**Hand-over: bridge inspection aircraft**

I visited a contractor that inspects road and rail bridges. They want a quadcopter with two stereo cameras looking up from its top and two camera gimbals under its nose. Today they need a lift truck and a closed lane to see the underside of a deck.

One gimbal carries a 30x zoom camera, the other a thermal and a colour camera. Each must point on its own, pan a full circle, and look from straight down to 25 degrees above the horizon, with a steady picture.

The stereo pair measures strain, so the two cameras must not move against each other. They are fixed by the customer: 40 mm square, 59 mm high, C-mount, with 46 mm lenses 63 mm long. Each foot has two M3 threads and two 2 mm dowel holes. The distance between the lenses may be 80 to 110 mm. Nothing of the aircraft may stand in their upward view.

Targets:
- Payload (gimbals, stereo cameras and recorder): 1.57 kg.
- Take-off mass: 6.14 kg at most.
- Hover at full mass: 22 minutes.
- Power: the customer's own packs, 22.8 V and 7.66 Ah, 885 g, 127 x 58 x 61 mm, with notches underneath and blade sockets in the front end. The number is open. Crews change them in the field without tools.
- Transport: a case of 800 x 450 x 500 mm inside, with propellers off and cameras left on.
- Landing: 3 g on both legs.
- Weather: dust, drizzle, up to 45 °C.

We expect 3,000 a year. It is a premium product: the customer pays for dependable pictures and quick set-up, but not for tooling that the volume can't carry. Processes and suppliers are open.

**Design reasoning**

## What the brief asks of the structure

- Weight is 6.14 x 9.81 = 60 N. I take full thrust at about twice that, 30 N a rotor, to leave control in gusts.
- A 3 g landing puts 3 x 60 / 2 = 90 N on each leg.
- A pack at 3 g pulls with 0.885 x 29.4 = 26 N.

## Air time sets the rotors and packs

Four 432 mm propellers sweep 0.586 m². The ideal hover power is 60 x √(60 / (2 x 1.225 x 0.586)) = 390 W. At an assumed overall efficiency of 0.46 this becomes 850 W. Two packs hold 349 Wh, and nine tenths of that lasts 22 minutes.

| Choice | Taken | Alternative, and why it loses |
|---|---|---|
| Propeller | 432 mm | 330 mm: about 1,110 W, 17 minutes |
| Packs | Two | One: lighter, but 14 minutes |
| Arms | Folding | Fixed: pods 517 mm across, the case is 450 |
| Arm lock | Threaded sleeve | Side latch: leaves the hinge's play in the load path |
| Gimbal drive | Direct | Geared: 0.2° of backlash shifts the picture 0.35 m at 100 m |
| Stereo mount | One metal plate | Plastic roof: its warping turns the cameras against each other |

The propeller centres stand 455 mm apart lengthwise and 448 mm crosswise, so the tips keep at least 16 mm.

## A clear view up, and balance below

The highest blade tip runs near z 400, measured from the ground. The lens rims stand at 310 + 59 + 5 + 63 = 437 mm, above every blade.

Both cameras sit on one ribbed die-cast plate, each on a round and a diamond pin. The plate's pads reach through the roof, so the cameras touch metal. The lens distance is 97 mm; the plate then ends 2 mm short of the satellite receiver.

The packs slide in from behind under the body, and the gimbals hang at the nose. This doesn't balance fully: (0.83 x 113 + 0.20 x 180 - 1.77 x 20) / 6.4 puts the centre of mass about 15 mm forward, taking the rest as centred. The front rotors carry some 7 % more than the mean.

## Arms that fold without rocking

Each arm turns 49° about a 4 mm pin until it lies almost along the body. At 30 N the joint carries 30 x 193 mm = 5.8 N m. A ribbed collar on an M28 x 2 thread wedges over a 4° cone on the root. Cone and thread are about 23 mm apart, so each takes some 250 N, and the pin is relieved.

The price is 21 mm of travel, or 10.5 turns an arm. The collar then leaves its thread but stays on the tube.

The 22 x 0.8 mm carbon tube sees 30 x 161 / 273 mm³ = 18 MPa where it leaves the knuckle. Each pod is twisted 5°, which adds about sin 5° x 327 mm = 28 N mm of yaw per newton of thrust to the propeller's drag.

## Axes: torque needed and given

| Axis | Needs | Has |
|---|---|---|
| Rotor | 0.34 N m in hover, 0.67 at 30 N (ideal power / 0.6 / speed, at 4,600 and 6,500 rpm) | 3515 motor, no gearing: 0.4 rated, 0.7 peak; 5 mm shaft in two 685 bearings |
| Zoom roll | 0.021 N m level, 0.064 at 3 g, estimated | 2307 motor, no gearing: 0.05 rated, 0.1 peak; hollow 6 mm shaft in two MR106 bearings |

The rotor motor isn't shown to suffice: on an assumed 0.6 it has 4 % to spare at 30 N, and 5 % in hover at the front at 6.4 kg (0.38 N m). A thrust stand must settle it before release, or a larger motor.

All six gimbal axes use the same kind of motor unit. Pan has a slip ring; roll and tilt end on stop pins. Four hollow silicone balls carry each gimbal, at an estimated 15 to 18 Hz. Hover speed is 77 Hz, so about 6 % of the shake should pass. Pins catch the gimbal if a ball tears.

## Legs and packs

A 19 x 1 mm carbon strut leans 20°. Its weakest section is the key slot just inside the socket: 90 x 85 mm / 206 mm³ = 37 MPa. A key through the strut stops it turning or dropping out.

Each pack is held by a rocker latch whose hook face is square to its pivot, so pull can't open it. The latch has to hold 26 N of inertia and about 25 N from the ejector spring, which pushes an unlatched pack off its contacts. Its strength and creep at 45 °C have to be worked out.

## Materials and processes at 3,000 a year

| Pieces | Material, process | What it asks of the shape |
|---|---|---|
| Shell, cover, belly, grilles, housings, camera lids | PC-ABS, moulded | Draft, even walls, rounded inside corners |
| Battery bay, collars, motor mounts, adapters, propellers, T-joints | PA6-GF30, moulded | Slides for sockets, cut collar thread |
| Frame, stereo plate, arm roots, knuckles, pod covers, leg sockets, trusses, nose bracket, gimbal links | A380, die-cast | Draft; fits reamed afterwards |
| Motor bases and bells, axis housings and rotors, drop pins, ejector pins | 6061-T6, turned | Round forms |
| Camera cases, heat sink | 6063-T6, extruded | One section throughout |
| Port plates, cross bar, wire covers | 5052-H32, laser-cut | Flat, or simple bends |
| Motor shafts | 420, turned, hardened, ground | Plain journals |
| Axis shafts, leg lock screws | 303, turned | Round forms |
| Leg keys; springs | 304, laser-cut; coiled | Flat; closed ends |
| Gaskets, dampers; skid caps | Silicone, cut or moulded; EPDM, moulded | Flat gaskets; the rest stretches off a core |
| Latches | Acetal, moulded | Parted at mid-width |
| Lamp lenses; small films | PC, moulded; die-cut | Hidden gate; flat |
| Grille meshes | Fabric, die-cut | Flat, glued edge |
| Circuit boards | FR4 | Flat, soldered |

Stators and magnets, bearings, carbon tubes, cameras, sensors, connectors and gimbal ports are bought.

## Power and wires

Hover draws 850 / 22.8 = 37 A, and full thrust 105 A for seconds, shared by two connectors rated 60 A each. The power board feeds the arms and separate 12 V and 5 V supplies; the flight controller has a 5 V supply of its own. Arm wires lie in a slack coil inside the tube for the fold. Five fine wires pass through the hollow gimbal shafts. The longer stereo bundle is taped to the cover, out of the rotors' reach.

Where leads pass through the nose bracket and the motor bases, each hole is filled round them with silicone sealant on the bench. On a bare edge a motor lead could chafe through, which can bring the craft down.

## Building and servicing it

Motors, arms and gimbals are built on the bench. The frame goes into the shell, then the battery bay, arms, leg sockets, grilles and nose. Boards stack upward on spacers, and the belly closes the underside. The stereo plate and cameras are built into the cover, which four screws hold. Propellers, legs, gimbals and packs come last, in that order. Packs and propellers change without tools, and a gimbal leaves by its twist-lock port.

Each camera case has three 5 mm holes, through which a driver reaches the screws of the tilt rotor, and a 0.5 mm gap round that rotor. Left open, they would let in dust and drizzle. A stick-on film 30 mm across closes the holes: they reach 9.5 + 2.5 = 12 mm from its centre, so it holds on at least 3 mm beyond them. Sealant fills the gap, where rotor and case turn together. It is laid in the case's opening before the rotor goes in, which draws it inward, away from the stop pin.

## Check against the brief

The model doesn't yet include one change called for below: its airframe is still 0.48 kg too heavy for the full payload.

| Target | Verdict |
|---|---|
| Payload 1.57 kg | Missed within the mass limit: an estimated 0.83 + 0.52 = 1.35 kg already brings the craft to 6.4 kg |
| Take-off mass 6.14 kg | Missed: estimated 6.4 kg with wires. With the full payload, 6.4 + 1.57 - 1.35 - 6.14 = 0.48 kg must come off the airframe before release. Which pieces can give this up and still carry their loads has to be worked out. The lower mass should just restore the 22 minutes, but on an assumed efficiency, so a hover at full mass must show it |
| Hover 22 minutes | Missed at 6.4 kg: about 905 W, 21 minutes with a tenth in reserve |
| Case 800 x 450 x 500 | Met: about 710 x 390 x 437 mm |
| Lens distance, clear view | Met: 97 mm, lenses above the blades |
| Gimbal angles | Tilt met: it stops at 122° down and 34° up. Pan turns past a full circle, but the 4 mm between the two pan arms is to be tested in gusts |
| Steady picture | To be tested |
| Stereo cameras fixed to each other | To be tested, under load and heat: the plate grows 0.002 mm per °C between the lenses, and the customer must say what is allowed |
| Customer's packs, no tools | Latches need no tools. Fit not shown: a 61 mm pack, drawn as 60.6, leaves 0.2 mm under the bay's roof. Get the pack's tolerances, and deepen the bay if needed |
| Quick set-up | Not shown: 4 x 10.5 = 42 collar turns, to be timed; a multi-start thread would cut them |
| 3 g landing | Not shown: the strut's 37 MPa leaves out the slot's notch, and the tube's strength must come from its maker; T-joint and socket to be tested |
| Dust, drizzle, 45 °C | To be tested, with the camera cases closed by film and sealant. The packs work only up to 45 °C, so their own heat has to be worked out |
| Cost | Not costed: about 35 moulds and casting dies have to be quoted against 3,000 a year |

Weak spots, still open:
- Hinge play alone would let a front arm's tip rock an estimated 2.5 mm. The collar must take this up, which needs a test after creep in the heat; if it slackens, it must be metal.
- The pan arms pass each other by about 4 mm, and the zoom camera clears its own pan arm by an estimated 1.7 mm at the worst mix of roll and tilt. Sway, bending and tolerances have to be added up; if they use up the gaps, the ports move apart and the pan arms reach further down.

design.py (build123d, millimetres) builds the pieces and their assembly, and ends with product, the parts list, where each made piece names the folder of its shop programs. Its other words: bodies: what moves as one, the first standing still; joins: how the copies of a body hold; joints: a tree, each at 0 in the pose drawn; stops: copies that meet at the end of a range; followers: pushed along until they touch; springs: their two ends; order: each copy with the way it comes from, and how far; show: about six seconds of the product at work; yearly: how many are made in a year; spec: the ratings, loads, sizes and flows of such a product; drives: what moves each axis; tools: tool points with their payload; balances: it walks, flies, swims or balances; harnesses: wires and cables with their ends, holds and runs, cut to length. Part 1 of 4:

FILE: design.py
"""Folding inspection quadcopter with two upward stereo cameras and two three-axis gimbals. X forward, Y left, Z up."""
import math
from collections import namedtuple

from build123d import *


CUT, KEEP = Mode.SUBTRACT, Mode.INTERSECT
UP, DOWN, FORE, AFT, LEFT, RIGHT = (0, 0, 1), (0, 0, -1), (1, 0, 0), (-1, 0, 0), (0, 1, 0), (0, -1, 0)
PITCH = {2: 0.4, 2.5: 0.45, 3: 0.5, 4: 0.7}
Bore = namedtuple("Bore", "at along d depth kind sink", defaults=["drill", 0])  # kind: drill, tap, ream or flat; sink: diameter of a countersink


def slope(degrees):
    return math.tan(math.radians(degrees))


def polar(radius, *angles):
    return [(radius * math.cos(math.radians(a)), radius * math.sin(math.radians(a))) for a in angles]


def mirrored(half):
    """A closed outline from its half on +x, given from the bottom up."""
    return half + [(-x, y) for x, y in reversed(half)]


def quartered(quarter):
    """A closed outline from its first quadrant."""
    return mirrored([(x, -y) for x, y in reversed(quarter)] + quarter)


def rect(x0, x1, y0, y1):
    return [(x0, y0), (x1, y0), (x1, y1), (x0, y1)]


def facing(point, way):
    return Location(Plane(point, z_dir=way))


def outlet(point, out, row=LEFT):
    """The mouth of a socket, or where leads come out: Z outward, X along the row of pins."""
    return Location(Plane(point, x_dir=row, z_dir=out))


# ---- Body
WALL, DRAFT, SHELL_DRAFT = 1.8, 1, 1.5
SHUT_OFF = 3  # degrees from the pull, where a mould's cavity and core close on each other
CORNER_R, ROOT_R = WALL / 2, WALL / 4  # inside corners of the mouldings: between walls, and at the roots of ribs and ledges
WAIST_X, WAIST_Y = 42, 64
BODY_PLAN = quartered([(116, 35), (70, 76), (56, 78), (WAIST_X, WAIST_Y)])
FLOOR_Z, CHINE_Z, SILL_Z, SEAM_Z, ROOF_Z, SPINE_SEAM_Y = 238, 246, 250, 291, 310, 29
GASKET_T, GASKET_W, GASKET_SQUEEZE = 1, 3.2, 0.2
RIM_Z = SEAM_Z - GASKET_T + GASKET_SQUEEZE
FRAME_Z, FRAME_T = FLOOR_Z + WALL, 2
DECK_Z = FRAME_Z + FRAME_T
SIDE_RIB_Y, SIDE_RIB_Z, END_RIB_X, END_RIB_Z, LEG_BEAM_Z = 46, 256, 75, 252, 246.8
LEG_BEAMS = (-17.5, -6, 6, 17.5)
INERTIAL_X, INERTIAL_SCREWS, INERTIAL_EAR_T = -86, [(-5, -16.5), (-5, 16.5)], 2
COVER_POSTS, POST_Z = quartered([(62, 61)]), 294
COVER_GATE_W, COVER_GATE_H = 8, 1.4
NOSE_X, GRILLE_HALF, GRILLE_T, GRILLE_SCREW_Z = 116, 33, 2.5, 267
NOSE_R, LIP_W = 18, 2
GRILLE_SLOTS, GRILLE_SLOT_W, GRILLE_SLOT_Z, GRILLE_RIB_H = (-20, -10, 0, 10, 20), 5, (-13.3, 14.5), 1
MESH, MESH_T, MESH_HOLE_D = rect(-24.5, 24.5, -14.6, 18), 0.2, 5  # water-repellent mesh with 0.3 mm openings behind each grille
FAN_SIZE, FAN_T, FAN_STAND = 30, 7, 5.5
FAN_AT, FAN_SCREWS = Pos(3, 1), [(12, -12), (12, 12)]  # 30 mm fan, holes 24 apart
INFRARED_X, PATCH_X, PATCH_W = -80, 82, 25
BUTTON_AT, BUTTON_D = (-97, 26), 8.2
NOSE_WAY, BELLY_WAY, PACK_WAYS = (88, 0), (48, 0), [(48, -33), (48, 33)]  # cable ways in the floor

# ---- Board stack
STACK_POSTS, BOARD_T, THIN_BOARD_T = quartered([(29, 35)]), 1.6, 0.8
POWER_SIZE, FLIGHT_SIZE, SPACER_L = (124, 84), (68, 80), 15
POWER_Z = 248
FLIGHT_Z = POWER_Z + BOARD_T + SPACER_L
SINK_Z = FLIGHT_Z + BOARD_T + SPACER_L
SINK_T, SINK_FIN_H, SINK_FIN_PITCH = 2, 9, 6
COMPUTER_SIZE, COMPUTER_SCREWS = (56, 60, 6), [(0, -28), (0, 28)]

# ---- Sockets of the two main boards; the arms count front right, front left, rear left, rear right
Socket, WireHoles = namedtuple("Socket", "ref at nets"), namedtuple("WireHoles", "at count pitch hole")
SUPPLY, PHASES = ["VBAT", "GND"], ["PHASE_A", "PHASE_B", "PHASE_C"]
VIDEO, VIDEO_1, VIDEO_2 = ([f"{pair}_P", f"{pair}_N"] for pair in ("VIDEO", "VIDEO_1", "VIDEO_2"))  # USB 2.0 pairs
GIMBAL_NETS = ["+12VG", "GND", "BUS", *VIDEO]
LINK_NETS = ["+5V", "GND", "THROTTLE_1", "THROTTLE_2", "THROTTLE_3", "THROTTLE_4", "BUS", "VSENSE", "PACK_1", "PACK_2", "GND", "+5V_FLIGHT"]
CORNERS = [(1, -1), (1, 1), (-1, 1), (-1, -1)]
PACK_HOLES = [WireHoles(at, 2, 7, 2.8) for at in PACK_WAYS]
ARM_SOCKETS = [Socket(f"J{k + 3}", (44 * x, 9 * y), SUPPLY[::-1]) for k, (x, y) in enumerate(CORNERS)]  # XT30
THROTTLE_SOCKETS = [Socket(f"J{k + 7}", (44 * x, 20 * y), [f"THROTTLE_{k + 1}", "GND"]) for k, (x, y) in enumerate(CORNERS)]
EDGE_X, FLIGHT_EDGE_X = POWER_SIZE[0] / 2 - 3.5, FLIGHT_SIZE[0] / 2 - 3.5
POWER_SOCKETS = {
    "right port": Socket("J11", (EDGE_X, -11.5), ["+12V_RIGHT", "GND", "BUS", *VIDEO_1]), "left port": Socket("J12", (EDGE_X, 11.5), ["+12V_LEFT", "GND", "BUS", *VIDEO_2]),
    "recorder": Socket("J13", (EDGE_X, 0), ["+12V_RIG", "GND", "+12V_RIG", "GND"]), "fan": Socket("J14", (51.5, 0), ["+5V_FAN", "GND"]), "button": Socket("J15", (-EDGE_X, 12), ["ENABLE", "GND"]),
    "link": Socket("J16", (-52, -25), LINK_NETS), "computer": Socket("J17", (-46, 32), ["+12V_COMPUTER", "GND", *VIDEO_1, *VIDEO_2]),
    "pack 1": Socket("J18", (EDGE_X, -26), ["ENABLE", "PACK_1"]), "pack 2": Socket("J19", (EDGE_X, 26), ["ENABLE", "PACK_2"])}
FLIGHT_SOCKETS = {
    "link": Socket("J1", (-FLIGHT_EDGE_X, -20), LINK_NETS), "computer": Socket("J2", (-FLIGHT_EDGE_X, 17), ["GND", "COMPUTER_TX", "COMPUTER_RX"]),
    **{name: Socket(f"J{k + 3}", (x * FLIGHT_EDGE_X, y), [f"+5V_{name.upper()}", "GND", f"{name.upper()}_TX", f"{name.upper()}_RX"])
       for k, (name, x, y) in enumerate([("inertial", -1, 0), ("infrared", -1, 26), ("satellite", 1, 25), ("forward", 1, 0), ("downward", 1, -25)])}}

# ---- Batteries
BAY_FRONT, BAY_HALF, BAY_Z, BELLY_Z, BELLY_BACK = 54, 63.5, 175, 163, -40
BAY_SWEEP = [(4, BAY_Z), (-10, 200), (-16, 230), (-74, 232), (-76, FLOOR_Z)]
PACK_BACK, PACK_FRONT, PACK_Y, PACK_W, PACK_H = -84, 43, 32.5, 57.6, 60.6
PILLARS, PILLAR_L = [(48, -50), (48, 50), (-30, 0)], 70
PILLAR_Z = FLOOR_Z - WALL - PILLAR_L
CONTACT_Z, RECORDER_Z = 186, 214
PACK_NOSE, FLARE_X, FLARE = 3, -62, 6  # lead-ins: the pack's chamfer, and the flared ends of the rails
APRON, APRON_HALF = [(-60, BAY_Z), (-72, BAY_Z - 5)], 45  # the floor runs aft under the packs and ends in a ramp
LATCH_X, LATCH_Y, LATCH_Z, LATCH_HALF, LATCH_SWING = -4, 52, 169.5, 5, 10  # pivot of the rocker under each pack
LATCH_REACH, LATCH_BITE, LATCH_BUTTON, LATCH_PIN_D, LATCH_PIN_L, LATCH_PIN_END = 24, 3, (-21.5, -10.5), 3, 20, 64.2
LATCH_LEAN = LATCH_BITE * (BAY_Z + LATCH_BITE / 2 - LATCH_Z) / (LATCH_REACH - 0.5)  # the hook's face is square to its pivot, so that the pack's pull can't turn it
LATCH_SPRING_X, LATCH_SPRING_D, LATCH_SPRING_WIRE, LATCH_SPRING_L, LATCH_SPRING_FREE = 13, 6.5, 0.5, 7, 12
EJECTOR_Y, EJECTOR_STROKE, EJECTOR_HEAD_D, EJECTOR_HEAD_T = 11.5, 8, 12, 1.2  # pushes a pack that isn't latched off its blades
EJECTOR_SPRING_D, EJECTOR_SPRING_WIRE, EJECTOR_SPRING_FREE = 11, 1, 20
EJECTOR_SPRING_L = BAY_FRONT - WALL + (FLOOR_Z - CONTACT_Z - EJECTOR_SPRING_D / 2) * slope(DRAFT) - PACK_FRONT - EJECTOR_HEAD_T
BUSH_D, BUSH_L, BUSH_FLANGE_T = 5.5, 6, 0.75  # flanged bushes of the ejectors and the arm hinges
EJECTOR_BUSH_Z = EJECTOR_SPRING_L + WALL + 0.18
EJECTOR_CLIP_Z = EJECTOR_BUSH_Z + BUSH_FLANGE_T + EJECTOR_STROKE
CONTACT_BLADES, CONTACT_T, CONTACT_TOP = (-3.5, 3.5), 1, 11
SIGNAL_PINS = [(-8, 0), (8, 0)]  # short sprung pins for enable and data, which reach only a latched pack
SONARS, DOWN_EYES, DOWN_SCREWS = [(14, -11), (14, 11)], [(-3, 0), (32, 0)], [(14, -25), (14, 25)]

# ---- Stereo rig
BASELINE, CAMERA_W, CAMERA_H, MOUNT_H, LENS_D, LENS_H = 97, 40, 59, 5, 46, 63
C_MOUNT_D, C_MOUNT_PITCH, C_MOUNT_L = 25.4, 0.794, 4  # C-mount, 1"-32
CAMERA_SCREWS, CAMERA_DOWELS, STEREO_PLATE_T, CAMERA_PAD = [(-12, -12), (12, 12)], [(-12, 12), (12, -12)], 2.2, quartered([(16.5, 16.5)])
ROOF_GASKET, ROOF_GASKET_T, ROOF_GASKET_SQUEEZE = quartered([(19, 19)]), 1.5, 0.3  # round each pad of the plate, under the roof
CAMERA_PAD_R, STEREO_PLATE_R, STEREO_PLATE_H = 3, 5, STEREO_PLATE_T + ROOF_GASKET_T - ROOF_GASKET_SQUEEZE + WALL
DOWEL_D, DOWEL_L, DOWEL_SUNK = 2, 6, 3.5  # a round pin places each camera, and a diamond pin clocks it
DIAMOND_D, DIAMOND_LAND, DIAMOND_TURN = 1.96, 0.5, -45  # its lands stand across the line of the pins, whose distance may be 0.11 off either way

# ---- Arms; an arm's own X runs out along its tube from the hinge
ARM_ORIGIN, REAR_RISE, ARM_AZIMUTH, ARM_SLOPE, POD_TWIST, ARM_L = (101.5, 66, 268), 5, 53, 8, 5, 213
TUBE_D, TUBE_WALL, TUBE_START, TUBE_END = 22, 0.8, 25, 186
PIN_OFFSET, PIN_D, PIN_L, EYE_R, EYE_HALF, FORK_HALF, FOLD = 19.5, 4, 30, 6.5, 6.2, 7, 49
NECK_D, BOSS_D, BUTT_X, KNUCKLE_END = 27, 31, 20, 52
GROMMET_SEAT_D = 20.2
ROOT_BORE = [(6.6, -20), (6.8, -15.5), (GROMMET_SEAT_D / 2, -15.5), (11, BUTT_X)]
TANG_Z, TANG_T, TANG_END, TANG_WALL_Z, TANG_SCREWS, ARM_GROMMETS = -10, 4.5, -46, 7, (-25, -40), (-13, 120)
TROUGH_HALF, TROUGH_DRAFT, SUNK_HEAD_D = 8.2, 8, 8.96  # countersinks for ISO 10642 M4, which centre the root on the frame
TUBE_PIN_X, TUBE_PIN_D, TUBE_PIN_L, TUBE_PIN_TOP = 48, 2.5, 4, 12.6  # spring pins, sunk under the thread's root
MOUNT_RIVETS, RIVET_D, SLEEVE_TOP = [(-54, 0), (-36, 0)], 3, 13
COLLAR_START, COLLAR_END, COLLAR_D, COLLAR_RIBS = 10, 44, 38, 6
SHOULDER_X, CONE_TIP, CONE_ANGLE, WEB_Y = 7, (14.3, 19.4), 4, (4.5, 12.6)  # the collar wedges on the cone 3 short of the shoulder
COLLAR_THREAD, COLLAR_PITCH, THREAD_START, COLLAR_TRAVEL = 28, 2, 32, 21  # M28 x 2
KNUCKLE_THREAD_START = THREAD_START - 4  # thread in hand for wear and swelling of the collar
COLLAR_GRIP = 0.035  # the cone stretches the tightened collar by this on its radius, a quarter turn past first touch
BRAKE_RING_X, BRAKE_RING_BORE, BRAKE_RING_CORD = 23.3, 26, 1.5  # O-ring 26 x 1.5 that keeps the collar from turning by itself

# ---- Motor pods; a pod's own Z is the rotor axis
POD_D, POD_TOP, POD_DECK, POD_RIM, POD_BOTTOM, SOCKET_L = 48, 15, 12, -14, -18, 63
POD_SCREWS, ESC_Z, ESC_D, ESC_FLAT = [(0, -19), (0, 19)], -11, 43, 16
MOTOR_SCREWS, PHASE_WAY = polar(12.5, 45, 135, 225, 315), (12, 0)  # 4 x M3 on a 25 mm circle
ESC_SUPPLY, ESC_PHASES, ESC_SIGNAL_AT, ESC_LAMP_AT = WireHoles((-12.5, 0), 2, 4.6, 1.8), WireHoles(PHASE_WAY, 3, 8.2, 1.8), (-14.5, 7), (9, 15.5)
FET_X, PAD_X, PAD_SIZE, PAD_GAP = 7.5, 5.3, (8, 26, 1.5), 1.2  # the gap pad lies under the transistors, squeezed by a fifth
POD_FLOOR, POD_DRAIN = POD_BOTTOM + 1.5, (-17, 0)
LAMP_HALF, LAMP_TOP, LAMP_BACK = 4.2, 10, 19.4
AERIAL_X, AERIAL_RAKE, AERIAL_W, AERIAL_DEPTH, AERIAL_L = 24, 11, 22, 12, 66
AERIAL_SCREWS, COAX_WAY, AERIAL_LEDGE = [(16, -6), (16, 6)], (19, 0), -7.5
BASE_TOP, BEARING_Z, STATOR_Z, STATOR_D, STATOR_H, STATOR_BORE = 20, (17, 36), 25, 35, 15, 14
BELL_D, BELL_BOTTOM, BELL_TOP, MAGNET_RING_D, AIR_GAP = 44, 21, 48, 42, 0.4
SEAT_PLAY, JOURNAL_PRESS = 0.008, 0.004  # H7 seats and k5 journals: the inner rings are clamped on a spacer, the outer ones can slide
WAVE_GAP, WAVE_SQUEEZE = 0.5, 0.25  # a wave washer behind one outer ring preloads each pair
SHAFT_FOOT, PILOT_PLAY = BEARING_Z[0] + 0.4, 0.04  # the shaft ends inside the lower ring, so that its screw clamps the rings
SHAFT_D, SHAFT_TOP, ADAPTER_T, ADAPTER_SCREWS = 5, 68, 3.5, polar(9.5, 90, 270)
HUB_BOTTOM, HUB_DECK, HOOK_Z, HUB_TOP, BAYONET_TURN = 55, 61, 64, 70, 27
DETENT = 0.5  # tooth under each hook
POST_RADII = {1: (6.1, 10.6), -1: (7.5, 12)}  # by spin: a hub's slots pass only the posts of its own sense
POST_ARC, BUTTRESS, HOOK_ARC, TOOTH_ARC, SLOT_PLAY = 36, 3.8, 20, (10, 19), 0.25
HUB_PILOT_Z = 53  # the hub's reamed sleeve reaches down the shaft inside the spring
SPRING_D, SPRING_WIRE, SPRING_FREE, SPRING_L = 11, 0.9, 19, HUB_DECK - BELL_TOP - ADAPTER_T
# Blade rows: radius, chord ahead of and behind the pitch axis, blade angle, thickness; 432 x 152 propeller
BLADE = [(10, 6, 6, 0, 4.2), (17, 7, 7, 2, 4.2), (24, 9, 11, 14, 4.2), (32, 12, 18, 23, 4.2), (41, 14, 25, 25, 4.2), (52, 15, 28, 23, 4),
         (66, 15, 26, 20, 3.8), (84, 14, 24, 16, 3.5), (106, 13, 21, 13, 3.1), (128, 11.5, 18.5, 10.7, 2.7), (150, 10, 16, 9.2, 2.4),
         (172, 8.5, 14, 8, 2.1), (194, 7, 11.5, 7.1, 1.8), (216, 5, 9, 6.4, 1.5)]
BLADE_Z, BLADE_EDGE = 63, 0.8

# ---- Legs; a leg's own Z runs up its strut from the skid
LEG_X, TRACK, SPLAY, STRUT_D, STRUT_START, STRUT_END = -5, 358, 20, 19, 11, 276
SKID_D, SKID_L, CAP_D, CAP_END, TEE_L, TEE_H = 17, 346, 32, 4, 52, 42
LEG_PAD_Y, LEG_PAD_HALF, SOCKET_MOUTH, LOCK_AT, LOCK_HALF = 64.5, 22, 248, (16, 254), 6
LEG_SCREWS = [(x, z) for x in (-17.5, 17.5) for z in (8, 32)]
KEY_T, KEY_HALF, KEY_TONGUE_HALF = 2, 4.5, 3  # a key across the strut stands in the socket's slit, and the lock screw passes through it

# ---- Nose
TRUSS_Y, TRUSS_BOSS_L, HANGER_X, FRONT_FOOT_X, CROSS_BAR_X = 29, 7, 98, 168, 80
BRACKET_Z, PLATE_T, PORT_PLATE_Z, BRACKET_FRONT = 207, 3, 191, 180
BRACKET_TOP = BRACKET_Z + PLATE_T
PORT_X, PORT_Y, PORT_HOLE_D, PORT_SCREWS = 125, 79, 24, polar(17.5, 0, 120, 240)
DAMPERS, DAMPER_NECK, DAMPER_HEAD_T, DROP_PIN_D, DROP_PIN_TOP = [(155, 124), (CROSS_BAR_X, 60), (160, 46), (CROSS_BAR_X, 17)], 8, 2, 4, 222
DAMPER_D, DAMPER_WALL, DAMPER_STROKE, DROP_WASHER_T = 15, 0.9, 5, 1  # a hollow ball of 40 Shore A; four of them carry a gimbal at 15 to 18 Hz
EYE_Y, EYE_Z, EYE_FRONT, EYE_GLASS_D = 57, 215, 202, 11
VISION_SCREWS, PILOT_SCREWS = [(-41, 218), (41, 218)], [(-14, 230), (14, 230)]
PILOT_AT = (196, 0, 227)
SENSOR_WAY, PILOT_WAY = (-10, 213), (0, 228)

# ---- Gimbals; an axis unit's own Z runs from the housing's back to the rotor's face
UNIT_D, UNIT_L, ROTOR_D = 34, 18, 30
UNIT_ROOM_D, UNIT_LEDGE, UNIT_ROOM_L, UNIT_WEB_Z, UNIT_BEARING_Z = 26, 3.5, 4.5, 5.8, (4.7, 11.9)
UNIT_STATOR_Z, UNIT_STATOR_D, UNIT_STATOR_H, UNIT_STATOR_BORE, UNIT_WINDING, UNIT_RING_D = 7.1, 23, 7, 12, 1, 28
UNIT_SHAFT_D, UNIT_SHAFT_BORE, ROTOR_WEB_Z, SPIGOT_D, SPIGOT_L = 6, 4.2, 15.4, 9, 1.7
UNIT_SCREW_ANGLES = (0, 115, 245)  # uneven, so that a unit fits only with its stops the right way round
HOUSING_SCREWS, ROTOR_SCREWS, FLANGE_T = polar(15, *UNIT_SCREW_ANGLES), polar(9.5, *UNIT_SCREW_ANGLES), 2.5
STOP_R, STOP_PIN_D, STOP_PIN_L, STOP_FLANGE_D, STOP_TOP, NOTCH_W = 15.7, 1.5, 6, 33, 8.3, 2  # a pin in the housing runs in a notch of the rotor's flange
UNIT_TRAVEL, ROTOR_CLOCKS = (32, 188), (0, 90, 66)  # a rotor's angle in its housing at the two stops; and as drawn, for pan, roll and tilt
ENCODER_RING_D, ENCODER_RING_Z, ENCODER_RING_T = 12, -1.2, 3  # behind the board, where it gives the angle sensor 45 to 93 mT
SLIP_RING_D, SLIP_RING_L, SLIP_STUB_L = 6.5, 9.6, 4  # on the pan axes
HUB_WINDOW_D, HUB_CAP_D, HUB_CAP_T = 19, 22, 0.5  # a unit's pads are soldered through the window, and the cap shuts it
HEAD_BOARD_SIZE, HEAD_BOARD_SCREWS, HEAD_SOCKET_PITCH = (30, 22), [(-11.5, -7.3), (-0.5, -7.3)], 9.3
PAN_Z, TILT_Z, LINK_T, LINK_W, CHANNEL_W, CHANNEL_DEPTH, STRIP_W, STRIP_T = 185, 108.5, 7, 15, 8, 5.2, 11, 0.5
LINK_BEVEL_X = 14.2  # land for the gate
Elbow = namedtuple("Elbow", "reach drop knee")
PAN_ARM, ZOOM_YOKE, THERMAL_YOKE = Elbow(69, PAN_Z - UNIT_L - TILT_Z, 20), Elbow(38, 54, 7), Elbow(38, 40, 7)  # the pan arms pass each other by 4
Case = namedtuple("Case", "half_w half_h back front lid tail")
ZOOM, THERMAL = Case(29, 29, -30, 35, 5, 10), Case(29, 22, -18, 17, 4, 4)
CASE_WALL, CASE_CORNER, BULKHEAD_T = 1.2, 6, FLANGE_T
BULKHEAD_Y = UNIT_L - ZOOM_YOKE.reach
Barrel = namedtuple("Barrel", "y d front glass corner", defaults=[CORNER_R])  # corner: the radius round a module's seat
ZOOM_BARREL, THERMAL_BARREL, COLOUR_BARREL = Barrel(0, 52, 50, 26), Barrel(14, 29, 35, 15), Barrel(-14, 22, 28, 15, 0.2)
GLASS_T = 1
BLOCK_SCREWS, CORE_SCREWS = quartered([(10, 11)]), [(0, -6), (0, 6)]

# ---- Places of the arms: front right, front left, rear left, rear right
# hand: side of the hinge pin and of the pod's twist; spin: 1 is anticlockwise from above, so that a rotor's leaning thrust and its drag turn the craft the same way
Arm = namedtuple("Arm", "name fore left hand spin blade")
ARM_LIST = [Arm("front right", 1, -1, 1, -1, 92), Arm("front left", 1, 1, -1, 1, 11), Arm("rear left", -1, 1, 1, -1, 65), Arm("rear right", -1, -1, -1, 1, 68)]
ARMS = [Pos(a.fore * ARM_ORIGIN[0], a.left * ARM_ORIGIN[1], ARM_ORIGIN[2] + REAR_RISE * (a.fore < 0))
        * Rot(Z=a.left * (90 - a.fore * (90 - ARM_AZIMUTH))) * Rot(Y=-ARM_SLOPE) for a in ARM_LIST]
HINGES = [at * Rot(X=90 - 90 * a.hand) for at, a in zip(ARMS, ARM_LIST)]
PODS = [at * Pos(X=ARM_L) * Rot(X=-a.hand * POD_TWIST) for at, a in zip(ARMS, ARM_LIST)]
ROTORS = [at * Rot(Z=a.blade) for at, a in zip(PODS, ARM_LIST)]
AERIAL = Pos(AERIAL_X, 0, POD_BOTTOM) * Rot(Y=AERIAL_RAKE) * Location(Plane.YZ)  # in the pod: Y up the housing, Z outward

# ---- Places on the body; of a pair, the right or the front one comes first
SIDES = [Pos(X=LEG_X) * Rot(Z=180), Pos(X=LEG_X)]
LEG = Pos(0, TRACK / 2, CAP_D / 2) * Rot(X=SPLAY)
LEG_PAD = Pos(0, LEG_PAD_Y, SILL_Z) * Rot(X=DRAFT) * Location(Plane((0, 0, 0), x_dir=AFT, z_dir=LEFT))
LEGS, LEG_PADS = [side * LEG for side in SIDES], [side * LEG_PAD for side in SIDES]
GRILLES = [Rot(Z=turn) * Pos(NOSE_X - GRILLE_T, 0, GRILLE_SCREW_Z) * Rot(Y=-DRAFT) * Location(Plane.YZ) for turn in (0, 180)]
BAY_FACE = Pos(BAY_FRONT, 0, FLOOR_Z) * Rot(Y=-DRAFT) * Location(Plane.YZ) * Pos(Y=-FLOOR_Z)
NOSE_FACE = Pos(BRACKET_FRONT, 0, BRACKET_Z) * Rot(Y=-DRAFT) * Location(Plane.YZ) * Pos(Y=-BRACKET_Z)
CONTACTS = [BAY_FACE * Pos(side * PACK_Y, CONTACT_Z, -WALL) for side in (-1, 1)]
LATCHES = [Pos(LATCH_X, side * LATCH_Y, LATCH_Z) for side in (-1, 1)]
LATCH_SPRINGS = [Pos(LATCH_X + LATCH_SPRING_X, side * LATCH_Y, BELLY_Z + WALL) for side in (-1, 1)]
EJECTORS = [Pos(PACK_FRONT + EJECTOR_HEAD_T, side * EJECTOR_Y, CONTACT_Z) * Location(Plane.YZ) for side in (-1, 1)]  # under the pin's head, Z forward
CAMERAS = [Rot(Z=turn) * Pos(BASELINE / 2, 0, ROOF_Z) for turn in (0, 180)]
PORTS = [Pos(PORT_X, side * PORT_Y, PORT_PLATE_Z) for side in (-1, 1)]
DAMPER_PLACES = [Pos(x, side * y, PORT_PLATE_Z) for side in (-1, 1) for x, y in DAMPERS]
PINNED_DAMPERS = (0, 1, 4, 5)

# ---- Places of the bought modules, and of the sockets in them
COMPUTER, INERTIAL, RECORDER = Pos(Z=SINK_Z - COMPUTER_SIZE[2]), Pos(INERTIAL_X, 0, END_RIB_Z), BAY_FACE * Pos(Y=RECORDER_Z)
RECEIVER, INFRARED = Pos(PATCH_X, 0, ROOF_Z - WALL - 7), Pos(INFRARED_X, 0, ROOF_Z - WALL)
COMPUTER_SOCKETS = {"supply": (outlet((-28, 22, 3), AFT), 6), "data": (outlet((-28, 12, 3), AFT), 3), "pilot": (outlet((28, 0, 3), FORE), 4)}
RADIO_SOCKETS = [outlet((20 * x, 30 * y, 3), (0, y, 0), UP) for x, y in CORNERS]
INERTIAL_SOCKET, RECEIVER_SOCKET, INFRARED_SOCKET, DOWN_SOCKET = outlet((13, 0, 6), FORE), outlet((-6, 0, 0), DOWN), outlet((0, 0, -6), DOWN), outlet((38, 0, WALL + 6.8), FORE)
RECORDER_USB, RECORDER_SOCKETS = ([outlet((28 * side, up, 9), (side, 0, 0)) for side in (-1, 1)] for up in (7, -8))
RECORDER_MOUTHS = [(at, 8.4, 2.6, 6.6) for at in RECORDER_USB] + [(at, 7.4, 7.4, 7) for at in RECORDER_SOCKETS]  # USB-C and Micro-Fit
GROMMET, GROMMET_HOLES = Pos(*NOSE_WAY, FLOOR_Z), polar(4, -90, 0, 90, 180)
CAMERA_OUTLET = outlet((-CAMERA_W / 2, 13, 8), AFT)

# ---- Places in the gimbals: pan, roll and tilt of the zoom camera, then of the thermal camera
ON_ROTOR = Pos(Z=UNIT_L) * Rot(X=180)


def elbow_end(link):
    return Pos(-link.reach, 0, -link.drop) * Rot(Y=90)


def gimbal_units(side, yoke):
    pan = Pos(PORT_X, side * PORT_Y, PAN_Z) * Rot(X=180)
    roll = pan * ON_ROTOR * elbow_end(PAN_ARM)
    return [pan, roll, roll * Rot(Z=ROTOR_CLOCKS[1]) * ON_ROTOR * elbow_end(yoke)]


UNITS = gimbal_units(-1, ZOOM_YOKE) + gimbal_units(1, THERMAL_YOKE)
UNIT_ROTORS = [at * Rot(Z=ROTOR_CLOCKS[k % 3]) for k, at in enumerate(UNITS)]
PAN_UNITS, STOPPED_UNITS = UNITS[0::3], [at for k, at in enumerate(UNITS) if k % 3]
LINKS = [at * ON_ROTOR for at in UNIT_ROTORS]
HEADS = [Pos((UNITS[k] * Pos(Z=ZOOM_YOKE.reach)).position) * Location(Plane.YZ) for k in (2, 5)]  # a camera's own Z is its line of sight
ZOOM_BOARD, THERMAL_BOARD = (Location(Plane(at, x_dir=AFT, z_dir=LEFT)) for at in ((0, 18.5, 9), (-8, 12, -6)))  # on the zoom block and the thermal core
HEAD_BOARDS = [HEADS[0] * ZOOM_BOARD, HEADS[1] * Pos(X=THERMAL_BARREL.y) * THERMAL_BOARD]


# ---------------------------------------------------------------- Features

def inset(outline, by):
    """An anticlockwise outline with every side moved inward."""
    points, moved = [Vector(p) for p in outline], []
    for before, here, after in zip(points[-1:] + points, points, points[1:] + points[:1]):
        a, b = (Vector(UP).cross(side.normalized()) for side in (here - before, after - here))
        moved.append(tuple(here + (a + b) * (by / (1 + a.dot(b))))[:2])
    return moved


def sketch(outline, z=0, r=0):
    face = Face(Wire.make_polygon([(x, y, z) for x, y in outline]))
    return face.fillet_2d(r, face.vertices()) if r > 0 else face


def lofted(levels, at=Pos(), mode=Mode.ADD):
    """A faceted body through levels of (outline, z) or (outline, z, corner radius)."""
    return loft([sketch(*level).moved(at) for level in levels], ruled=True, mode=mode)


def prism(outline, z0, z1, draft=0, r=0, at=Pos(), mode=Mode.ADD):
    """An outline at z0, extruded to z1, where it is smaller by the draft."""
    if not draft:
        return extrude(sketch(outline, z0, r).moved(at), z1 - z0, dir=Plane(at).z_dir, mode=mode)
    less = abs(z1 - z0) * slope(draft)
    return lofted([(outline, z0, r), (inset(outline, less), z1, r and r - less)], at, mode)


def parted(outline, half, r=0, at=Pos()):
    """An outline extruded both ways from the parting plane, with draft."""
    less = half * slope(1.5 * DRAFT)
    top = inset(outline, less)
    return lofted([(top, -half, r and r - less), (outline, 0, r), (top, half, r and r - less)], at)


def half_section(profile):
    """A third number at a corner is the radius that rounds it."""
    face = Face(Wire.make_polygon([(r, 0, z) for r, z, *rounding in profile]))
    for r, z, rounding in (corner for corner in profile if len(corner) == 3):
        face = face.fillet_2d(rounding, face.vertices().sort_by_distance((r, 0, z))[:1])
    return face


def edges_off(body, z):
    """All edges of a hollow but those of its mouth at z."""
    return body.edges().filter_by(lambda edge: abs(edge.center().Z - z) > 0.01)


def blended(one, other, places, z, r=CORNER_R):
    """Two masses as one, with the creases rounded that pass the places at the height z."""
    with BuildPart() as both:
        add([one, other])
        fillet([both.edges().sort_by_distance((x, y, z))[0] for x, y in places], r)
    return both.part


def hollow(outline, mouth, floor, draft, r=CORNER_R):
    """The room inside a moulded box, with all its inside corners rounded."""
    with BuildPart() as room:
        prism(outline, mouth, floor, draft)
        fillet(edges_off(room, mouth), r)
    return room.part


def rib(outline, root, top):
    """A rib that stands up from a floor, with its rounded root and a foot that lies within the floor."""
    with BuildPart() as body:
        prism(inset(outline, -ROOT_R - 0.1), root - 0.3, root)
        prism(outline, root, top, DRAFT)
        fillet(body.edges(Select.LAST).group_by(Axis.Z)[0], ROOT_R)
    return body.part


def turned(profile, at=Pos(), mode=Mode.ADD):
    """A closed profile of (radius, z), revolved."""
    return revolve(half_section(profile).moved(at), Axis.Z.located(at), mode=mode)


def sector(profile, start, end, at=Pos(), mode=Mode.ADD):
    """A closed profile of (radius, z), revolved between two angles."""
    return revolve(half_section(profile).moved(at * Rot(Z=min(start, end))), Axis.Z.located(at), abs(end - start), mode=mode)


def rounds(d, z0, z1, spots=((0, 0),), draft=0, at=Pos(), mode=Mode.ADD):
    """Round bosses or holes of diameter d at z0, smaller by the draft at z1."""
    pin = Solid.revolve(half_section([(0, z0), (d / 2, z0), (d / 2 - abs(z1 - z0) * slope(draft), z1), (0, z1)]), 360, Axis.Z)
    add([pin.moved(at * Pos(x, y)) for x, y in spots], mode=mode)


def solid_profile(outside):
    return [(0, outside[0][1]), *outside, (0, outside[-1][1])]


def drill_size(bore):
    """Diameter and depth of the drill that a hole starts with."""
    if bore.kind == "tap":
        return bore.d - PITCH[bore.d], bore.depth + 2.5 * PITCH[bore.d]
    return (round(bore.d - 0.2, 1), bore.depth + 0.5) if bore.kind == "ream" else (bore.d, bore.depth)


def drilled(bores):
    holes = []
    for bore in bores:
        d, depth = drill_size(bore)
        mouth = [(bore.sink / 2 + 0.3, -0.3), (bore.d / 2, (bore.sink - bore.d) / 2)] if bore.sink else [(bore.d / 2, -0.3)]
        profile = [(0, -0.3), *mouth, (bore.d / 2, bore.depth)]
        if depth > bore.depth:
            profile += [(d / 2, bore.depth), (d / 2, depth)]
        profile += [(0, depth + 0.3 * d * (bore.kind != "flat"))]
        holes.append(Solid.revolve(half_section(profile), 360, Axis.Z).moved(facing(bore.at, bore.along)))
    if holes:
        add(holes, mode=CUT)


def spot(at, x=0, y=0, z=0):
    return [round(v, 4) for v in (at * Pos(x, y, z)).position]


def way(at, direction=UP):
    return [round(v, 6) for v in (at * Pos(direction)).position - at.position]


ALONG_X, ALONG_Y = Location(Plane.YZ), Location(Plane.XZ)  # sketches in (y, z) and in (x, z)


# ---------------------------------------------------------------- Body

def cover_spine(wall):
    """The raised spine, whose ends roll down to a lip over each grille."""
    plan = inset(quartered([(NOSE_X - 1, 32), (98, 38)]), wall)
    with BuildPart() as spine:
        lofted([(inset(plan, -0.4), SEAM_Z + 0.5), (plan, 302 - wall), (inset(plan, 2.5), 307.5 - wall / 2), (inset(plan, 6), ROOF_Z + 1 - wall / 2)])
        prism(inset(rect(LIP_W - NOSE_X, NOSE_X - LIP_W, SEAM_Z - 20, ROOF_Z), wall), -50, 50, r=NOSE_R - wall, at=ALONG_Y, mode=KEEP)
    return spine.part


def cover_form(wall):
    """The top cover's skin, or with a wall the room under it: bevelled rim, sloping shoulders, spine and cross saddle."""
    spine, plan = cover_spine(wall), inset(quartered([(41, 63)]), wall)
    with BuildPart() as shoulders:
        prism(inset(BODY_PLAN, 1.15 * wall), SEAM_Z, SEAM_Z + 15, draft=30)
        prism(mirrored([(82, SEAM_Z - 1), (82, 297 - wall), (30, 305 - wall)]), -120, 120, at=ALONG_X, mode=KEEP)
    with BuildPart() as saddle:
        lofted([(plan, SEAM_Z + 0.5), (inset(plan, 1.5), 304 - wall / 2), (inset(plan, 5), 307 - wall)])
    if not wall:
        flanks = [(0, -36), (0, 36)]
        return blended(blended(shoulders.part, spine, flanks, 304), blended(shoulders.part, saddle.part, quartered([(40, 48)]), 302), flanks, 307, 0.8)
    masses = [fillet(edges_off(mass, mass.bounding_box().min.Z), CORNER_R) for mass in (shoulders.part, spine, saddle.part)]
    with BuildPart() as form:
        for mass in masses:
            add(mass)
    return form.part


def make_top_cover():
    skin, room = cover_form(0), cover_form(WALL)
    with BuildPart() as cover:
        add(skin)
        # A flat at the tail takes the gate, above the face that seals
        prism(rect(-NOSE_X, 1 - NOSE_X, -COVER_GATE_W / 2, COVER_GATE_W / 2), SEAM_Z, SEAM_Z + COVER_GATE_H)
        add(room, mode=CUT)
        rounds(9.4, 299.4, POST_Z, COVER_POSTS, DRAFT)
        rounds(6.4, 303, POST_Z + WALL, COVER_POSTS, DRAFT, mode=CUT)
        rounds(3.4, POST_Z, POST_Z + WALL, COVER_POSTS, mode=CUT)
        for at in CAMERAS:
            prism(inset(CAMERA_PAD, -0.3), 0, -WALL, r=CAMERA_PAD_R + 0.3, at=at, mode=CUT)
        # Seam lines along the spine
        for y in (-SPINE_SEAM_Y, SPINE_SEAM_Y):
            prism(rect(-92, 92, y - 0.5, y + 0.5), ROOF_Z, ROOF_Z - 0.4, 15, mode=CUT)
        # Ribs that square the satellite receiver
        for side in (-1, 1):
            prism(handed(rect(PATCH_X - 12, PATCH_X + 12, PATCH_W / 2 + 0.05, PATCH_W / 2 + 1.15), side), ROOF_Z - WALL, ROOF_Z - WALL - 2.5, DRAFT)
        prism(rect(INFRARED_X - 4, INFRARED_X + 4, -11, 11), ROOF_Z, ROOF_Z - WALL, r=2, mode=CUT)
    return cover.part


def make_cover_gasket():  # sheds rain at the seam; air passes the meshes of the grilles
    with BuildPart() as gasket:
        prism(BODY_PLAN, 0, GASKET_T)
        prism(inset(BODY_PLAN, GASKET_W), 0, GASKET_T, mode=CUT)
    return gasket.part


def tub(wall, top):
    """Levels of the shell's tub, or of what lies a wall inside it."""
    lean = lambda z: wall + (RIM_Z - z) * slope(SHELL_DRAFT)
    chine = CHINE_Z + 0.4 * wall
    return [(inset(BODY_PLAN, lean(chine) + chine - FLOOR_Z - wall), FLOOR_Z + wall), (inset(BODY_PLAN, lean(chine)), chine), (inset(BODY_PLAN, lean(top)), top)]


def floor_ways(z0, z1):
    """Slots for the leads of the packs, the belly sensors and the recorder"""
    for x, y in PACK_WAYS + [BELLY_WAY]:
        prism(rect(x - 4, x + 4, y - 9, y + 9), z0, z1, draft=3, r=3, mode=CUT)


# Openings for the grilles and the leg pads: place, half width, distance of the wall at the rim, and sill
SHELL_WINDOWS = [(Rot(Z=turn), GRILLE_HALF, NOSE_X, SILL_Z) for turn in (-90, 90)] + [(side, LEG_PAD_HALF + 0.15, WAIST_Y, SILL_Z - 0.2) for side in SIDES]
SHELL_BORES = [Bore(spot(at, -9), way(at, AFT), BOSS_D + 0.5, 13) for at in ARMS]


def make_shell(bores=SHELL_BORES):
    with BuildPart() as room:
        lofted(tub(WALL, RIM_Z))
        fillet(edges_off(room, RIM_Z), CORNER_R)
    with BuildPart() as shell:
        lofted(tub(0, RIM_Z))
        fillet(shell.edges().filter_by(lambda edge: edge.is_interior), CORNER_R)
        add(room.part, mode=CUT)
        drilled(bores)
        for at, half, wall, sill in SHELL_WINDOWS:
            prism(rect(-half, half, wall - 6, wall + 4), sill, SEAM_Z, -SHELL_DRAFT, at=at, mode=CUT)
        prism(rect(-NOSE_X, NOSE_X, -2.5, 2.5), SILL_Z - 0.5, SILL_Z, -SHUT_OFF, mode=CUT)  # clears the scars of the grilles' gates
        rounds(3.4, FLOOR_Z, FRAME_Z, PILLARS + [(HANGER_X, -TRUSS_Y), (HANGER_X, TRUSS_Y)], mode=CUT)
        rounds(16, FLOOR_Z, FRAME_Z, [NOSE_WAY], mode=CUT)
        rounds(BUTTON_D, FLOOR_Z, FRAME_Z, [BUTTON_AT], mode=CUT)
        floor_ways(FRAME_Z, FLOOR_Z)
    return shell.part


def make_grille():
    low, high = SILL_Z + 0.1 - GRILLE_SCREW_Z, RIM_Z - 0.05 - GRILLE_SCREW_Z
    with BuildPart() as grille:
        prism(mirrored([(GRILLE_HALF - 0.15, low), (GRILLE_HALF - 0.15 + (high - low) * slope(SHELL_DRAFT), high)]), 0, GRILLE_T, DRAFT)
        for y in GRILLE_SLOTS:
            prism(rect(y - GRILLE_SLOT_W / 2, y + GRILLE_SLOT_W / 2, *GRILLE_SLOT_Z), GRILLE_T, 0, 5 * DRAFT, r=1.5, mode=CUT)
        for left, right in zip(GRILLE_SLOTS, GRILLE_SLOTS[1:]):
            prism(rect(-1.6, 1.6, *GRILLE_SLOT_Z), GRILLE_T, GRILLE_T + GRILLE_RIB_H, 30, at=Pos(X=(left + right) / 2))
        prism([(low - 0.1, 0), (low + 2.3, 0), (low + 2.1, 0.3), (low - 0.1, 0.3)], -16, 16, at=ALONG_X, mode=CUT)  # clears the scar of the frame's gate
        rounds(4.8, 0, -FAN_STAND, FAN_SCREWS, DRAFT, FAN_AT)
        rounds(1.8, -FAN_STAND, 1, FAN_SCREWS, at=FAN_AT, mode=CUT)
        rounds(3.4, 0, GRILLE_T, [(-TRUSS_Y, 0), (TRUSS_Y, 0)], mode=CUT)
    return grille.part


MESH_POSTS = [spot(FAN_AT, x, y)[:2] for x, y in FAN_SCREWS]


def make_grille_mesh():
    with BuildPart() as mesh:
        prism(MESH, 0, MESH_T, r=1)
        rounds(MESH_HOLE_D, 0, MESH_T, MESH_POSTS, mode=CUT)
    return mesh.part


INERTIAL_POSTS = [spot(INERTIAL, x, y)[:2] for x, y in INERTIAL_SCREWS]
FRAME_BORES = [
    *[Bore((x, y, END_RIB_Z), DOWN, 2, 5, "tap") for x, y in INERTIAL_POSTS],
    *[Bore(spot(at, x, 0, TANG_Z), way(at, DOWN), 4, 9, "tap") for at in ARMS for x in TANG_SCREWS],
    *[Bore(spot(at, x, z), way(at, DOWN), 3, 9, "tap") for at in LEG_PADS for x, z in LEG_SCREWS],
    *[Bore(spot(at, y), way(at, DOWN), 3, 9, "tap") for at in GRILLES for y in (-TRUSS_Y, TRUSS_Y)],
    *[Bore((x, y, POST_Z), DOWN, 3, 7.5, "tap") for x, y in COVER_POSTS],
    *[Bore((x, y, POWER_Z), DOWN, 3, 10, "tap") for x, y in STACK_POSTS],
    *[Bore((x, y, FRAME_Z), UP, 3, 7, "tap") for x, y in PILLARS],
    *[Bore((HANGER_X, y, FRAME_Z), UP, 3.4, 3) for y in (-TRUSS_Y, TRUSS_Y)]]

def make_centre_frame(bores=FRAME_BORES):
    with BuildPart() as frame:
        lofted([(inset(outline, 0.3), z) for outline, z in tub(WALL, SILL_Z)])
        lofted([(inset(outline, 0.3), z) for outline, z in tub(WALL + FRAME_T, SILL_Z)], mode=CUT)
        # Seats of the arm roots
        for at in ARMS:
            posts = [spot(at, x, 0, TANG_Z - 4)[:2] for x in TANG_SCREWS]
            rounds(9.6, DECK_Z - 1, 263, posts, 2 * DRAFT)
            heading = math.degrees(math.atan2(*way(at, FORE)[1::-1]))
            prism(rect(0, 14, -1.8, 1.8), DECK_Z - 0.5, 263, 2 * DRAFT, at=Pos(*posts[1]) * Rot(Z=heading))
            prism(rect(0, 12, -5.3, 5.3), DECK_Z - 0.5, SILL_Z, 2 * DRAFT, at=Pos(*posts[0]) * Rot(Z=heading))
        # A ring of ribs joins the four seats and carries the arms' bending
        seat_x, seat_y = spot(ARMS[1], TANG_SCREWS[1], 0, TANG_Z - 4)[:2]
        end_rib = [(END_RIB_X + 1.6, 29), (seat_x + 1.6, seat_y - 1.2), (seat_x - 1.6, seat_y + 1.2), (END_RIB_X - 1.6, 31)]
        for turn in (Rot(), Rot(Z=180)):
            prism(rect(-85, 85, SIDE_RIB_Y - 1.2, SIDE_RIB_Y + 1.2), DECK_Z - 0.5, SIDE_RIB_Z, DRAFT, at=turn)
            prism(end_rib + handed(end_rib, -1), DECK_Z - 0.5, END_RIB_Z, DRAFT, at=turn)
        for at in ARMS:
            prism(rect(TANG_END - 3, -18, -12.5, 12.5), TANG_Z, 8, -3 * DRAFT, at=at, mode=CUT)
        lofted([(inset(outline, 0.3), z) for outline, z in tub(WALL, RIM_Z)], mode=KEEP)
        # The inertial module stands on the rear rib and two posts
        rounds(6.2, DECK_Z - 0.5, END_RIB_Z, INERTIAL_POSTS, 2 * DRAFT)
        # Pads of the leg sockets, with gussets and cross beams for the landing load
        for side in SIDES:
            prism(rect(-LEG_PAD_HALF, LEG_PAD_HALF, LEG_PAD_Y - 3.4, LEG_PAD_Y), SILL_Z, RIM_Z, DRAFT, at=side)
            prism(rect(-LEG_PAD_HALF + 2, LEG_PAD_HALF - 2, 58.9, 63), SILL_Z, SILL_Z + 2.5, 10, at=side)
            for x in LEG_BEAMS:
                prism(rect(x - 3.3, x + 3.3, -1, 54), DECK_Z - 0.5, LEG_BEAM_Z, 2 * DRAFT, at=side)
                lofted([(rect(x - 2.4, x + 2.4, 40, 54.5), DECK_Z - 0.3), (rect(x - 2.25, x + 2.25, 45.5, 57.5), SILL_Z), (rect(x - 2.15, x + 2.15, 46, 61.8), SILL_Z + 5),
                        (rect(x - 1.8, x + 1.8, 59, 62.4), SILL_Z + 24)], side)
                prism(rect(x - 3.7, x + 3.7, 56, 63), SILL_Z, RIM_Z - 3 if x in dict(LEG_SCREWS) else SILL_Z + 6, DRAFT, r=1.5, at=side)
                lofted([(rect(x - 3.9, x + 3.9, 53, 55.5), DECK_Z - 0.2), (rect(x - 3.8, x + 3.8, 55, 60.3), CHINE_Z + 1), (rect(x - 3.7, x + 3.7, 56, 60.3), SILL_Z)], side)
        # Posts behind the grilles
        face = NOSE_X - GRILLE_T + (GRILLE_SCREW_Z - SILL_Z) * slope(DRAFT)
        for turn in (0, 180):
            prism(rect(face - 2.9, face, -TRUSS_Y, TRUSS_Y), SILL_Z, SILL_Z + 2.2, DRAFT, at=Rot(Z=turn))
            for y in (-TRUSS_Y, TRUSS_Y):
                prism(rect(face - 7, face, y - 3.4, y + 3.4), SILL_Z, GRILLE_SCREW_Z + 5, DRAFT, at=Rot(Z=turn))
                lofted([(rect(face - 9, face - 6.5, y - 3.6, y + 3.6), DECK_Z - 0.2), (rect(face - 7.7, face - 1.5, y - 3.5, y + 3.5), CHINE_Z + 1),
                        (rect(face - 7, face - 1.5, y - 3.4, y + 3.4), SILL_Z)], Rot(Z=turn))
        rounds(7.6, DECK_Z - 1, POST_Z, COVER_POSTS, DRAFT)
        rounds(7, DECK_Z, POWER_Z, STACK_POSTS, 2 * DRAFT)
        rounds(7, DECK_Z - 0.5, FRAME_Z + 5.5, PILLARS, 2 * DRAFT)
        # Lightening windows and cable ways
        for window in (rect(21, 40, -28, 28), rect(-67, -37, -39, 39), rect(56, 68, -30, 30)):
            prism(window, DECK_Z, FRAME_Z, 3 * DRAFT, r=5, mode=CUT)
        rounds(22, DECK_Z, FRAME_Z, [NOSE_WAY], 3 * DRAFT, mode=CUT)
        rounds(14, DECK_Z, FRAME_Z, [BUTTON_AT], 3 * DRAFT, mode=CUT)
        floor_ways(DECK_Z, FRAME_Z)
        drilled(bores)
    return frame.part


CONTACT_SCREWS, RECORDER_SCREWS = [(-11, 0), (11, 0)], [(-14, RECORDER_Z), (14, RECORDER_Z)]
BAY_BORES = [*[Bore(spot(at, x, y, WALL), way(at, DOWN), 2.4, 3) for at in CONTACTS for x, y in CONTACT_SCREWS],
             *[Bore(spot(BAY_FACE, y, z), way(BAY_FACE, DOWN), 3.4, 3) for y, z in RECORDER_SCREWS],
             Bore(spot(BAY_FACE, 4, RECORDER_Z), way(BAY_FACE, DOWN), 8, 3), *[Bore(spot(at, z=EJECTOR_BUSH_Z), AFT, BUSH_D - 0.1, 3) for at in EJECTORS]]


def make_battery_bay(bores=BAY_BORES):
    edge = [(-90, -BAY_HALF - FLARE), (FLARE_X, -BAY_HALF), (BAY_FRONT, -BAY_HALF)]
    plan, roof = edge + handed(edge, -1), FLOOR_Z - WALL
    with BuildPart() as room:
        prism(inset(plan, WALL - WALL * slope(DRAFT)), roof, BAY_Z, -DRAFT, r=3.2)
        fillet(room.faces().sort_by(Axis.Z)[-1].edges(), CORNER_R)
    with BuildPart() as bay:
        prism(plan, FLOOR_Z, BAY_Z, -DRAFT, r=5)
        add(room.part, mode=CUT)
        # The side walls sweep up to low rails, so that a hand can grip the packs
        prism([(-100, BAY_Z), *BAY_SWEEP, (-100, FLOOR_Z)], -70, 70, at=ALONG_Y, mode=CUT)
        # Ribs part the packs, and meet in a point at the mouth; the roof's edge is bevelled
        prism([(-72, -0.7), (FLARE_X, -3.4), (-36, -3.4), (-36, -2), (FLARE_X, -2), (-66.5, -0.7), (-66.5, 0.7), (FLARE_X, 2), (-36, 2), (-36, 3.4), (FLARE_X, 3.4), (-72, 0.7)],
              roof, roof - 6, DRAFT)
        fillet(bay.edges(Select.LAST).group_by(Axis.Z)[-1], ROOT_R)
        for y in (-2.7, 2.7):
            prism(rect(-10, 34, y - 0.7, y + 0.7), roof, roof - 6, DRAFT)
            fillet(bay.edges(Select.LAST).group_by(Axis.Z)[-1], ROOT_R)
        prism([(-77, roof), (-72.5, roof), (-77, roof + 1.2)], 3 - BAY_HALF, BAY_HALF - 3, at=ALONG_Y, mode=CUT)
        rounds(3.4, FLOOR_Z, FLOOR_Z - WALL, PILLARS, mode=CUT)
        for y in (-PACK_Y, PACK_Y):
            prism(rect(-62, 34, y - 19, y + 19), FLOOR_Z, FLOOR_Z - WALL, r=6, mode=CUT)
        floor_ways(roof - CORNER_R, FLOOR_Z)
        drilled(bores)
    return bay.part


BELLY_BORES = [Bore((LATCH_X, side * (LATCH_PIN_END + 0.3), LATCH_Z), (0, -side, 0), LATCH_PIN_D - 0.02, LATCH_PIN_L + 1, "ream") for side in (-1, 1)]


def make_belly(bores=BELLY_BORES):
    spread = (FLOOR_Z - BAY_Z) * slope(DRAFT)
    plan, floor = rect(BELLY_BACK, BAY_FRONT + spread, -BAY_HALF - spread, BAY_HALF + spread), BELLY_Z + WALL
    with BuildPart() as room:
        lofted([(inset(plan, 2.3 + WALL), floor, 2.4), (inset(plan, 0.2 + WALL), BAY_Z - 4.6, 4.5), (inset(plan, WALL), BAY_Z, 4.7)])
        fillet(room.faces().sort_by(Axis.Z)[0].edges(), CORNER_R)
    rail = rib(rect(BELLY_BACK + 3, 40, -0.8, 0.8), floor, BAY_Z)
    cheek = rib(rect(-4.5, 4.5, LATCH_HALF + 0.25, LATCH_HALF + 2.05), floor - LATCH_Z, 4.5)
    with BuildPart() as belly:
        lofted([(inset(plan, 3), BELLY_Z, 3.5), (inset(plan, 0.2), BAY_Z - 5, 6.3), (plan, BAY_Z, 6.5)])
        add(room.part, mode=CUT)
        # Rails under the packs
        add([rail.moved(Pos(Y=y)) for y in (-PACK_Y, PACK_Y)])
        rounds(7, floor, PILLAR_Z, PILLARS, DRAFT)
        rounds(3.4, PILLAR_Z, BELLY_Z, PILLARS, mode=CUT)
        # Windows and bosses of the downward sensors
        rounds(16.4, floor, BELLY_Z, SONARS, mode=CUT)
        rounds(8.4, floor, BELLY_Z, DOWN_EYES, mode=CUT)
        rounds(4.8, floor, floor + 5, DOWN_SCREWS, DRAFT)
        rounds(1.8, floor + 5, floor - 0.5, DOWN_SCREWS, mode=CUT)
        # The apron that leads the packs in, on its ribs
        prism([(BELLY_BACK + 1, BAY_Z), *APRON, *[(x, z - WALL) for x, z in APRON[::-1]], (BELLY_BACK + 1, BAY_Z - WALL)], -APRON_HALF, APRON_HALF, at=ALONG_Y)
        fillet(belly.edges().sort_by_distance((BELLY_BACK, 0, BAY_Z - WALL))[0], CORNER_R)
        for y in (-40, -20, 20, 40):
            lofted([(rect(BELLY_BACK + 1.5, BELLY_BACK + 3, y - 0.55, y + 0.55), floor + 1), (rect(APRON[0][0], BELLY_BACK + 1, y - 0.7, y + 0.7), BAY_Z - WALL)])
        # Lugs hook round the bay's front wall and take the pull of the latches and the push of the ejectors
        front = BAY_FRONT + spread
        for y in (-PACK_Y, 0, PACK_Y):
            lofted([(rect(front - 1, front - 0.1, y - 7.9, y + 7.9), BAY_Z - 4.5), (rect(front - 1, front + 1.9, y - 8, y + 8), BAY_Z)])
            prism(rect(front + 0.05, front + 1.9, y - 8, y + 8), BAY_Z, BAY_Z + 3, DRAFT)
        # Cheeks, button window and spring seat of each latch
        for at, seat in zip(LATCHES, LATCH_SPRINGS):
            add([cheek.moved(at * Rot(Z=turn)) for turn in (0, 180)])
            prism(rect(LATCH_BUTTON[0] - 1.4, LATCH_BUTTON[1] + 0.5, -LATCH_HALF - 0.4, LATCH_HALF + 0.4), floor - LATCH_Z, BELLY_Z - LATCH_Z, at=at, mode=CUT)
            turned([(LATCH_SPRING_D / 2 + r, z) for r, z in ((0.2, 0), (1.4, 0), (1.3, 1.5), (0.3, 1.5))], seat)
        drilled(bores)
    return belly.part


def make_battery_latch():  # a rocker: its hook stands in a notch of the pack, and a finger on the button under the belly draws it down
    floor, (back, front) = BELLY_Z + WALL - LATCH_Z, LATCH_BUTTON
    under, top, tip = floor + LATCH_SPRING_L, BAY_Z - 0.4 - LATCH_Z, BAY_Z + LATCH_BITE - LATCH_Z
    foot = floor / math.cos(math.radians(LATCH_SWING)) + LATCH_REACH * slope(LATCH_SWING)  # meets the floor at the end of the swing
    with BuildPart() as latch:
        parted([(back - 4.5, floor), (back, floor), (back + 0.5, -9), (front - 0.5, -9), (front, floor), (-6, floor), (1, -2), (6.5, under),
                (LATCH_REACH - 3, under), (LATCH_REACH - 2.4, foot), (LATCH_REACH, foot), (LATCH_REACH, tip - LATCH_BITE), (LATCH_REACH - LATCH_LEAN, tip), (LATCH_REACH - 2, tip),
                (LATCH_REACH - 10, top), (4.5, top), (-1, 1), (-7, -2), (front - 2.3, -2), (front - 2.8, -6.6), (back + 2.8, -6.6), (back + 2.3, -2), (back - 4.5, -2)], LATCH_HALF)
        turned(solid_profile([(3.5, -LATCH_HALF), (3.6, 0), (3.5, LATCH_HALF)]))
        rounds(LATCH_SPRING_D - 2, -0.5, 1.6, draft=10, at=Pos(LATCH_SPRING_X, under) * Rot(X=90))
        rounds(LATCH_PIN_D + 0.2, -LATCH_HALF, LATCH_HALF, mode=CUT)
    return latch.part


def make_latch_spring():
    return tube(LATCH_SPRING_D, LATCH_SPRING_D - 2 * LATCH_SPRING_WIRE, 0, LATCH_SPRING_L)


EJECTOR_OUTSIDE = [(EJECTOR_HEAD_D / 2, -EJECTOR_HEAD_T), (EJECTOR_HEAD_D / 2, 0), (4.3, 0), (4.3, 1.5), (PIN_D / 2 - 0.02, 1.5),
                   (PIN_D / 2 - 0.02, EJECTOR_CLIP_Z + 2), (PIN_D / 2 - 0.5, EJECTOR_CLIP_Z + 2.5)]


def make_ejector_pin():
    with BuildPart() as pin:
        turned(solid_profile(EJECTOR_OUTSIDE))
        turned(rect(CLIP_GROOVE_D / 2, 3, EJECTOR_CLIP_Z, EJECTOR_CLIP_Z + CLIP_GROOVE_W), mode=CUT)
    return pin.part


def make_ejector_spring():
    return tube(EJECTOR_SPRING_D, EJECTOR_SPRING_D - 2 * EJECTOR_SPRING_WIRE, 0, EJECTOR_SPRING_L)


def sink_section():
    half = FLIGHT_SIZE[1] / 2
    fins = [(k * SINK_FIN_PITCH + y, SINK_T + z) for k in range(4, -5, -1) for y, z in ((0.8, 0), (0.5, SINK_FIN_H), (-0.5, SINK_FIN_H), (-0.8, 0))]
    return [(-half, 0), (half, 0), (half, SINK_T), *fins, (-half, SINK_T)]


SINK_BORES = [*[Bore((x, y, 0), UP, 3.4, 3) for x, y in STACK_POSTS], *[Bore((x, y, 0), UP, 2.4, 3) for x, y in COMPUTER_SCREWS]]


def make_heat_sink():
    with BuildPart() as sink:
        prism(sink_section(), -FLIGHT_SIZE[0] / 2, FLIGHT_SIZE[0] / 2, at=ALONG_X)
        drilled(SINK_BORES)
    return sink.part


STEREO_BORES = [bore for at in CAMERAS for bore in (*[Bore((*spot(at, x, y)[:2], STEREO_PLATE_H), DOWN, 3.4, STEREO_PLATE_H + 1) for x, y in CAMERA_SCREWS],
                                                    *[Bore((*spot(at, x, y)[:2], STEREO_PLATE_H), DOWN, DOWEL_D - 0.02, STEREO_PLATE_H + 1, "ream") for x, y in CAMERA_DOWELS])]


def make_stereo_plate(bores=STEREO_BORES):  # a ribbed bar whose pads reach through the cover, so that both cameras are dowelled to the same metal
    with BuildPart() as plate:
        prism(quartered([(BASELINE / 2 + 19, 19)]), 0, STEREO_PLATE_T, 3 * DRAFT, r=STEREO_PLATE_R)
        for y in (-17.5, 17.5):
            prism(rect(-60, 60, y - 1.2, y + 1.2), 0, -6, 3 * DRAFT)
        for x in (-BASELINE / 2, BASELINE / 2):
            prism(CAMERA_PAD, STEREO_PLATE_T, STEREO_PLATE_H, 3 * DRAFT, r=CAMERA_PAD_R, at=Pos(X=x))
            rounds(24, 0, STEREO_PLATE_H - WALL, [(x, 0)], 5 * DRAFT, mode=CUT)
        drilled(bores)
    return plate.part


def make_roof_gasket():  # keeps rain out of a camera's opening, and presses the roof against the camera's foot
    with BuildPart() as gasket:
        prism(ROOF_GASKET, 0, ROOF_GASKET_T, r=STEREO_PLATE_R)
        prism(CAMERA_PAD, 0, ROOF_GASKET_T, r=CAMERA_PAD_R, mode=CUT)
    return gasket.part


def plated(rows):
    """Holes for heavy wires, in rows along Y."""
    for (x, y), count, pitch, hole in rows:
        rounds(hole, 0, BOARD_T, [(x, y + (k - (count - 1) / 2) * pitch) for k in range(count)], mode=CUT)
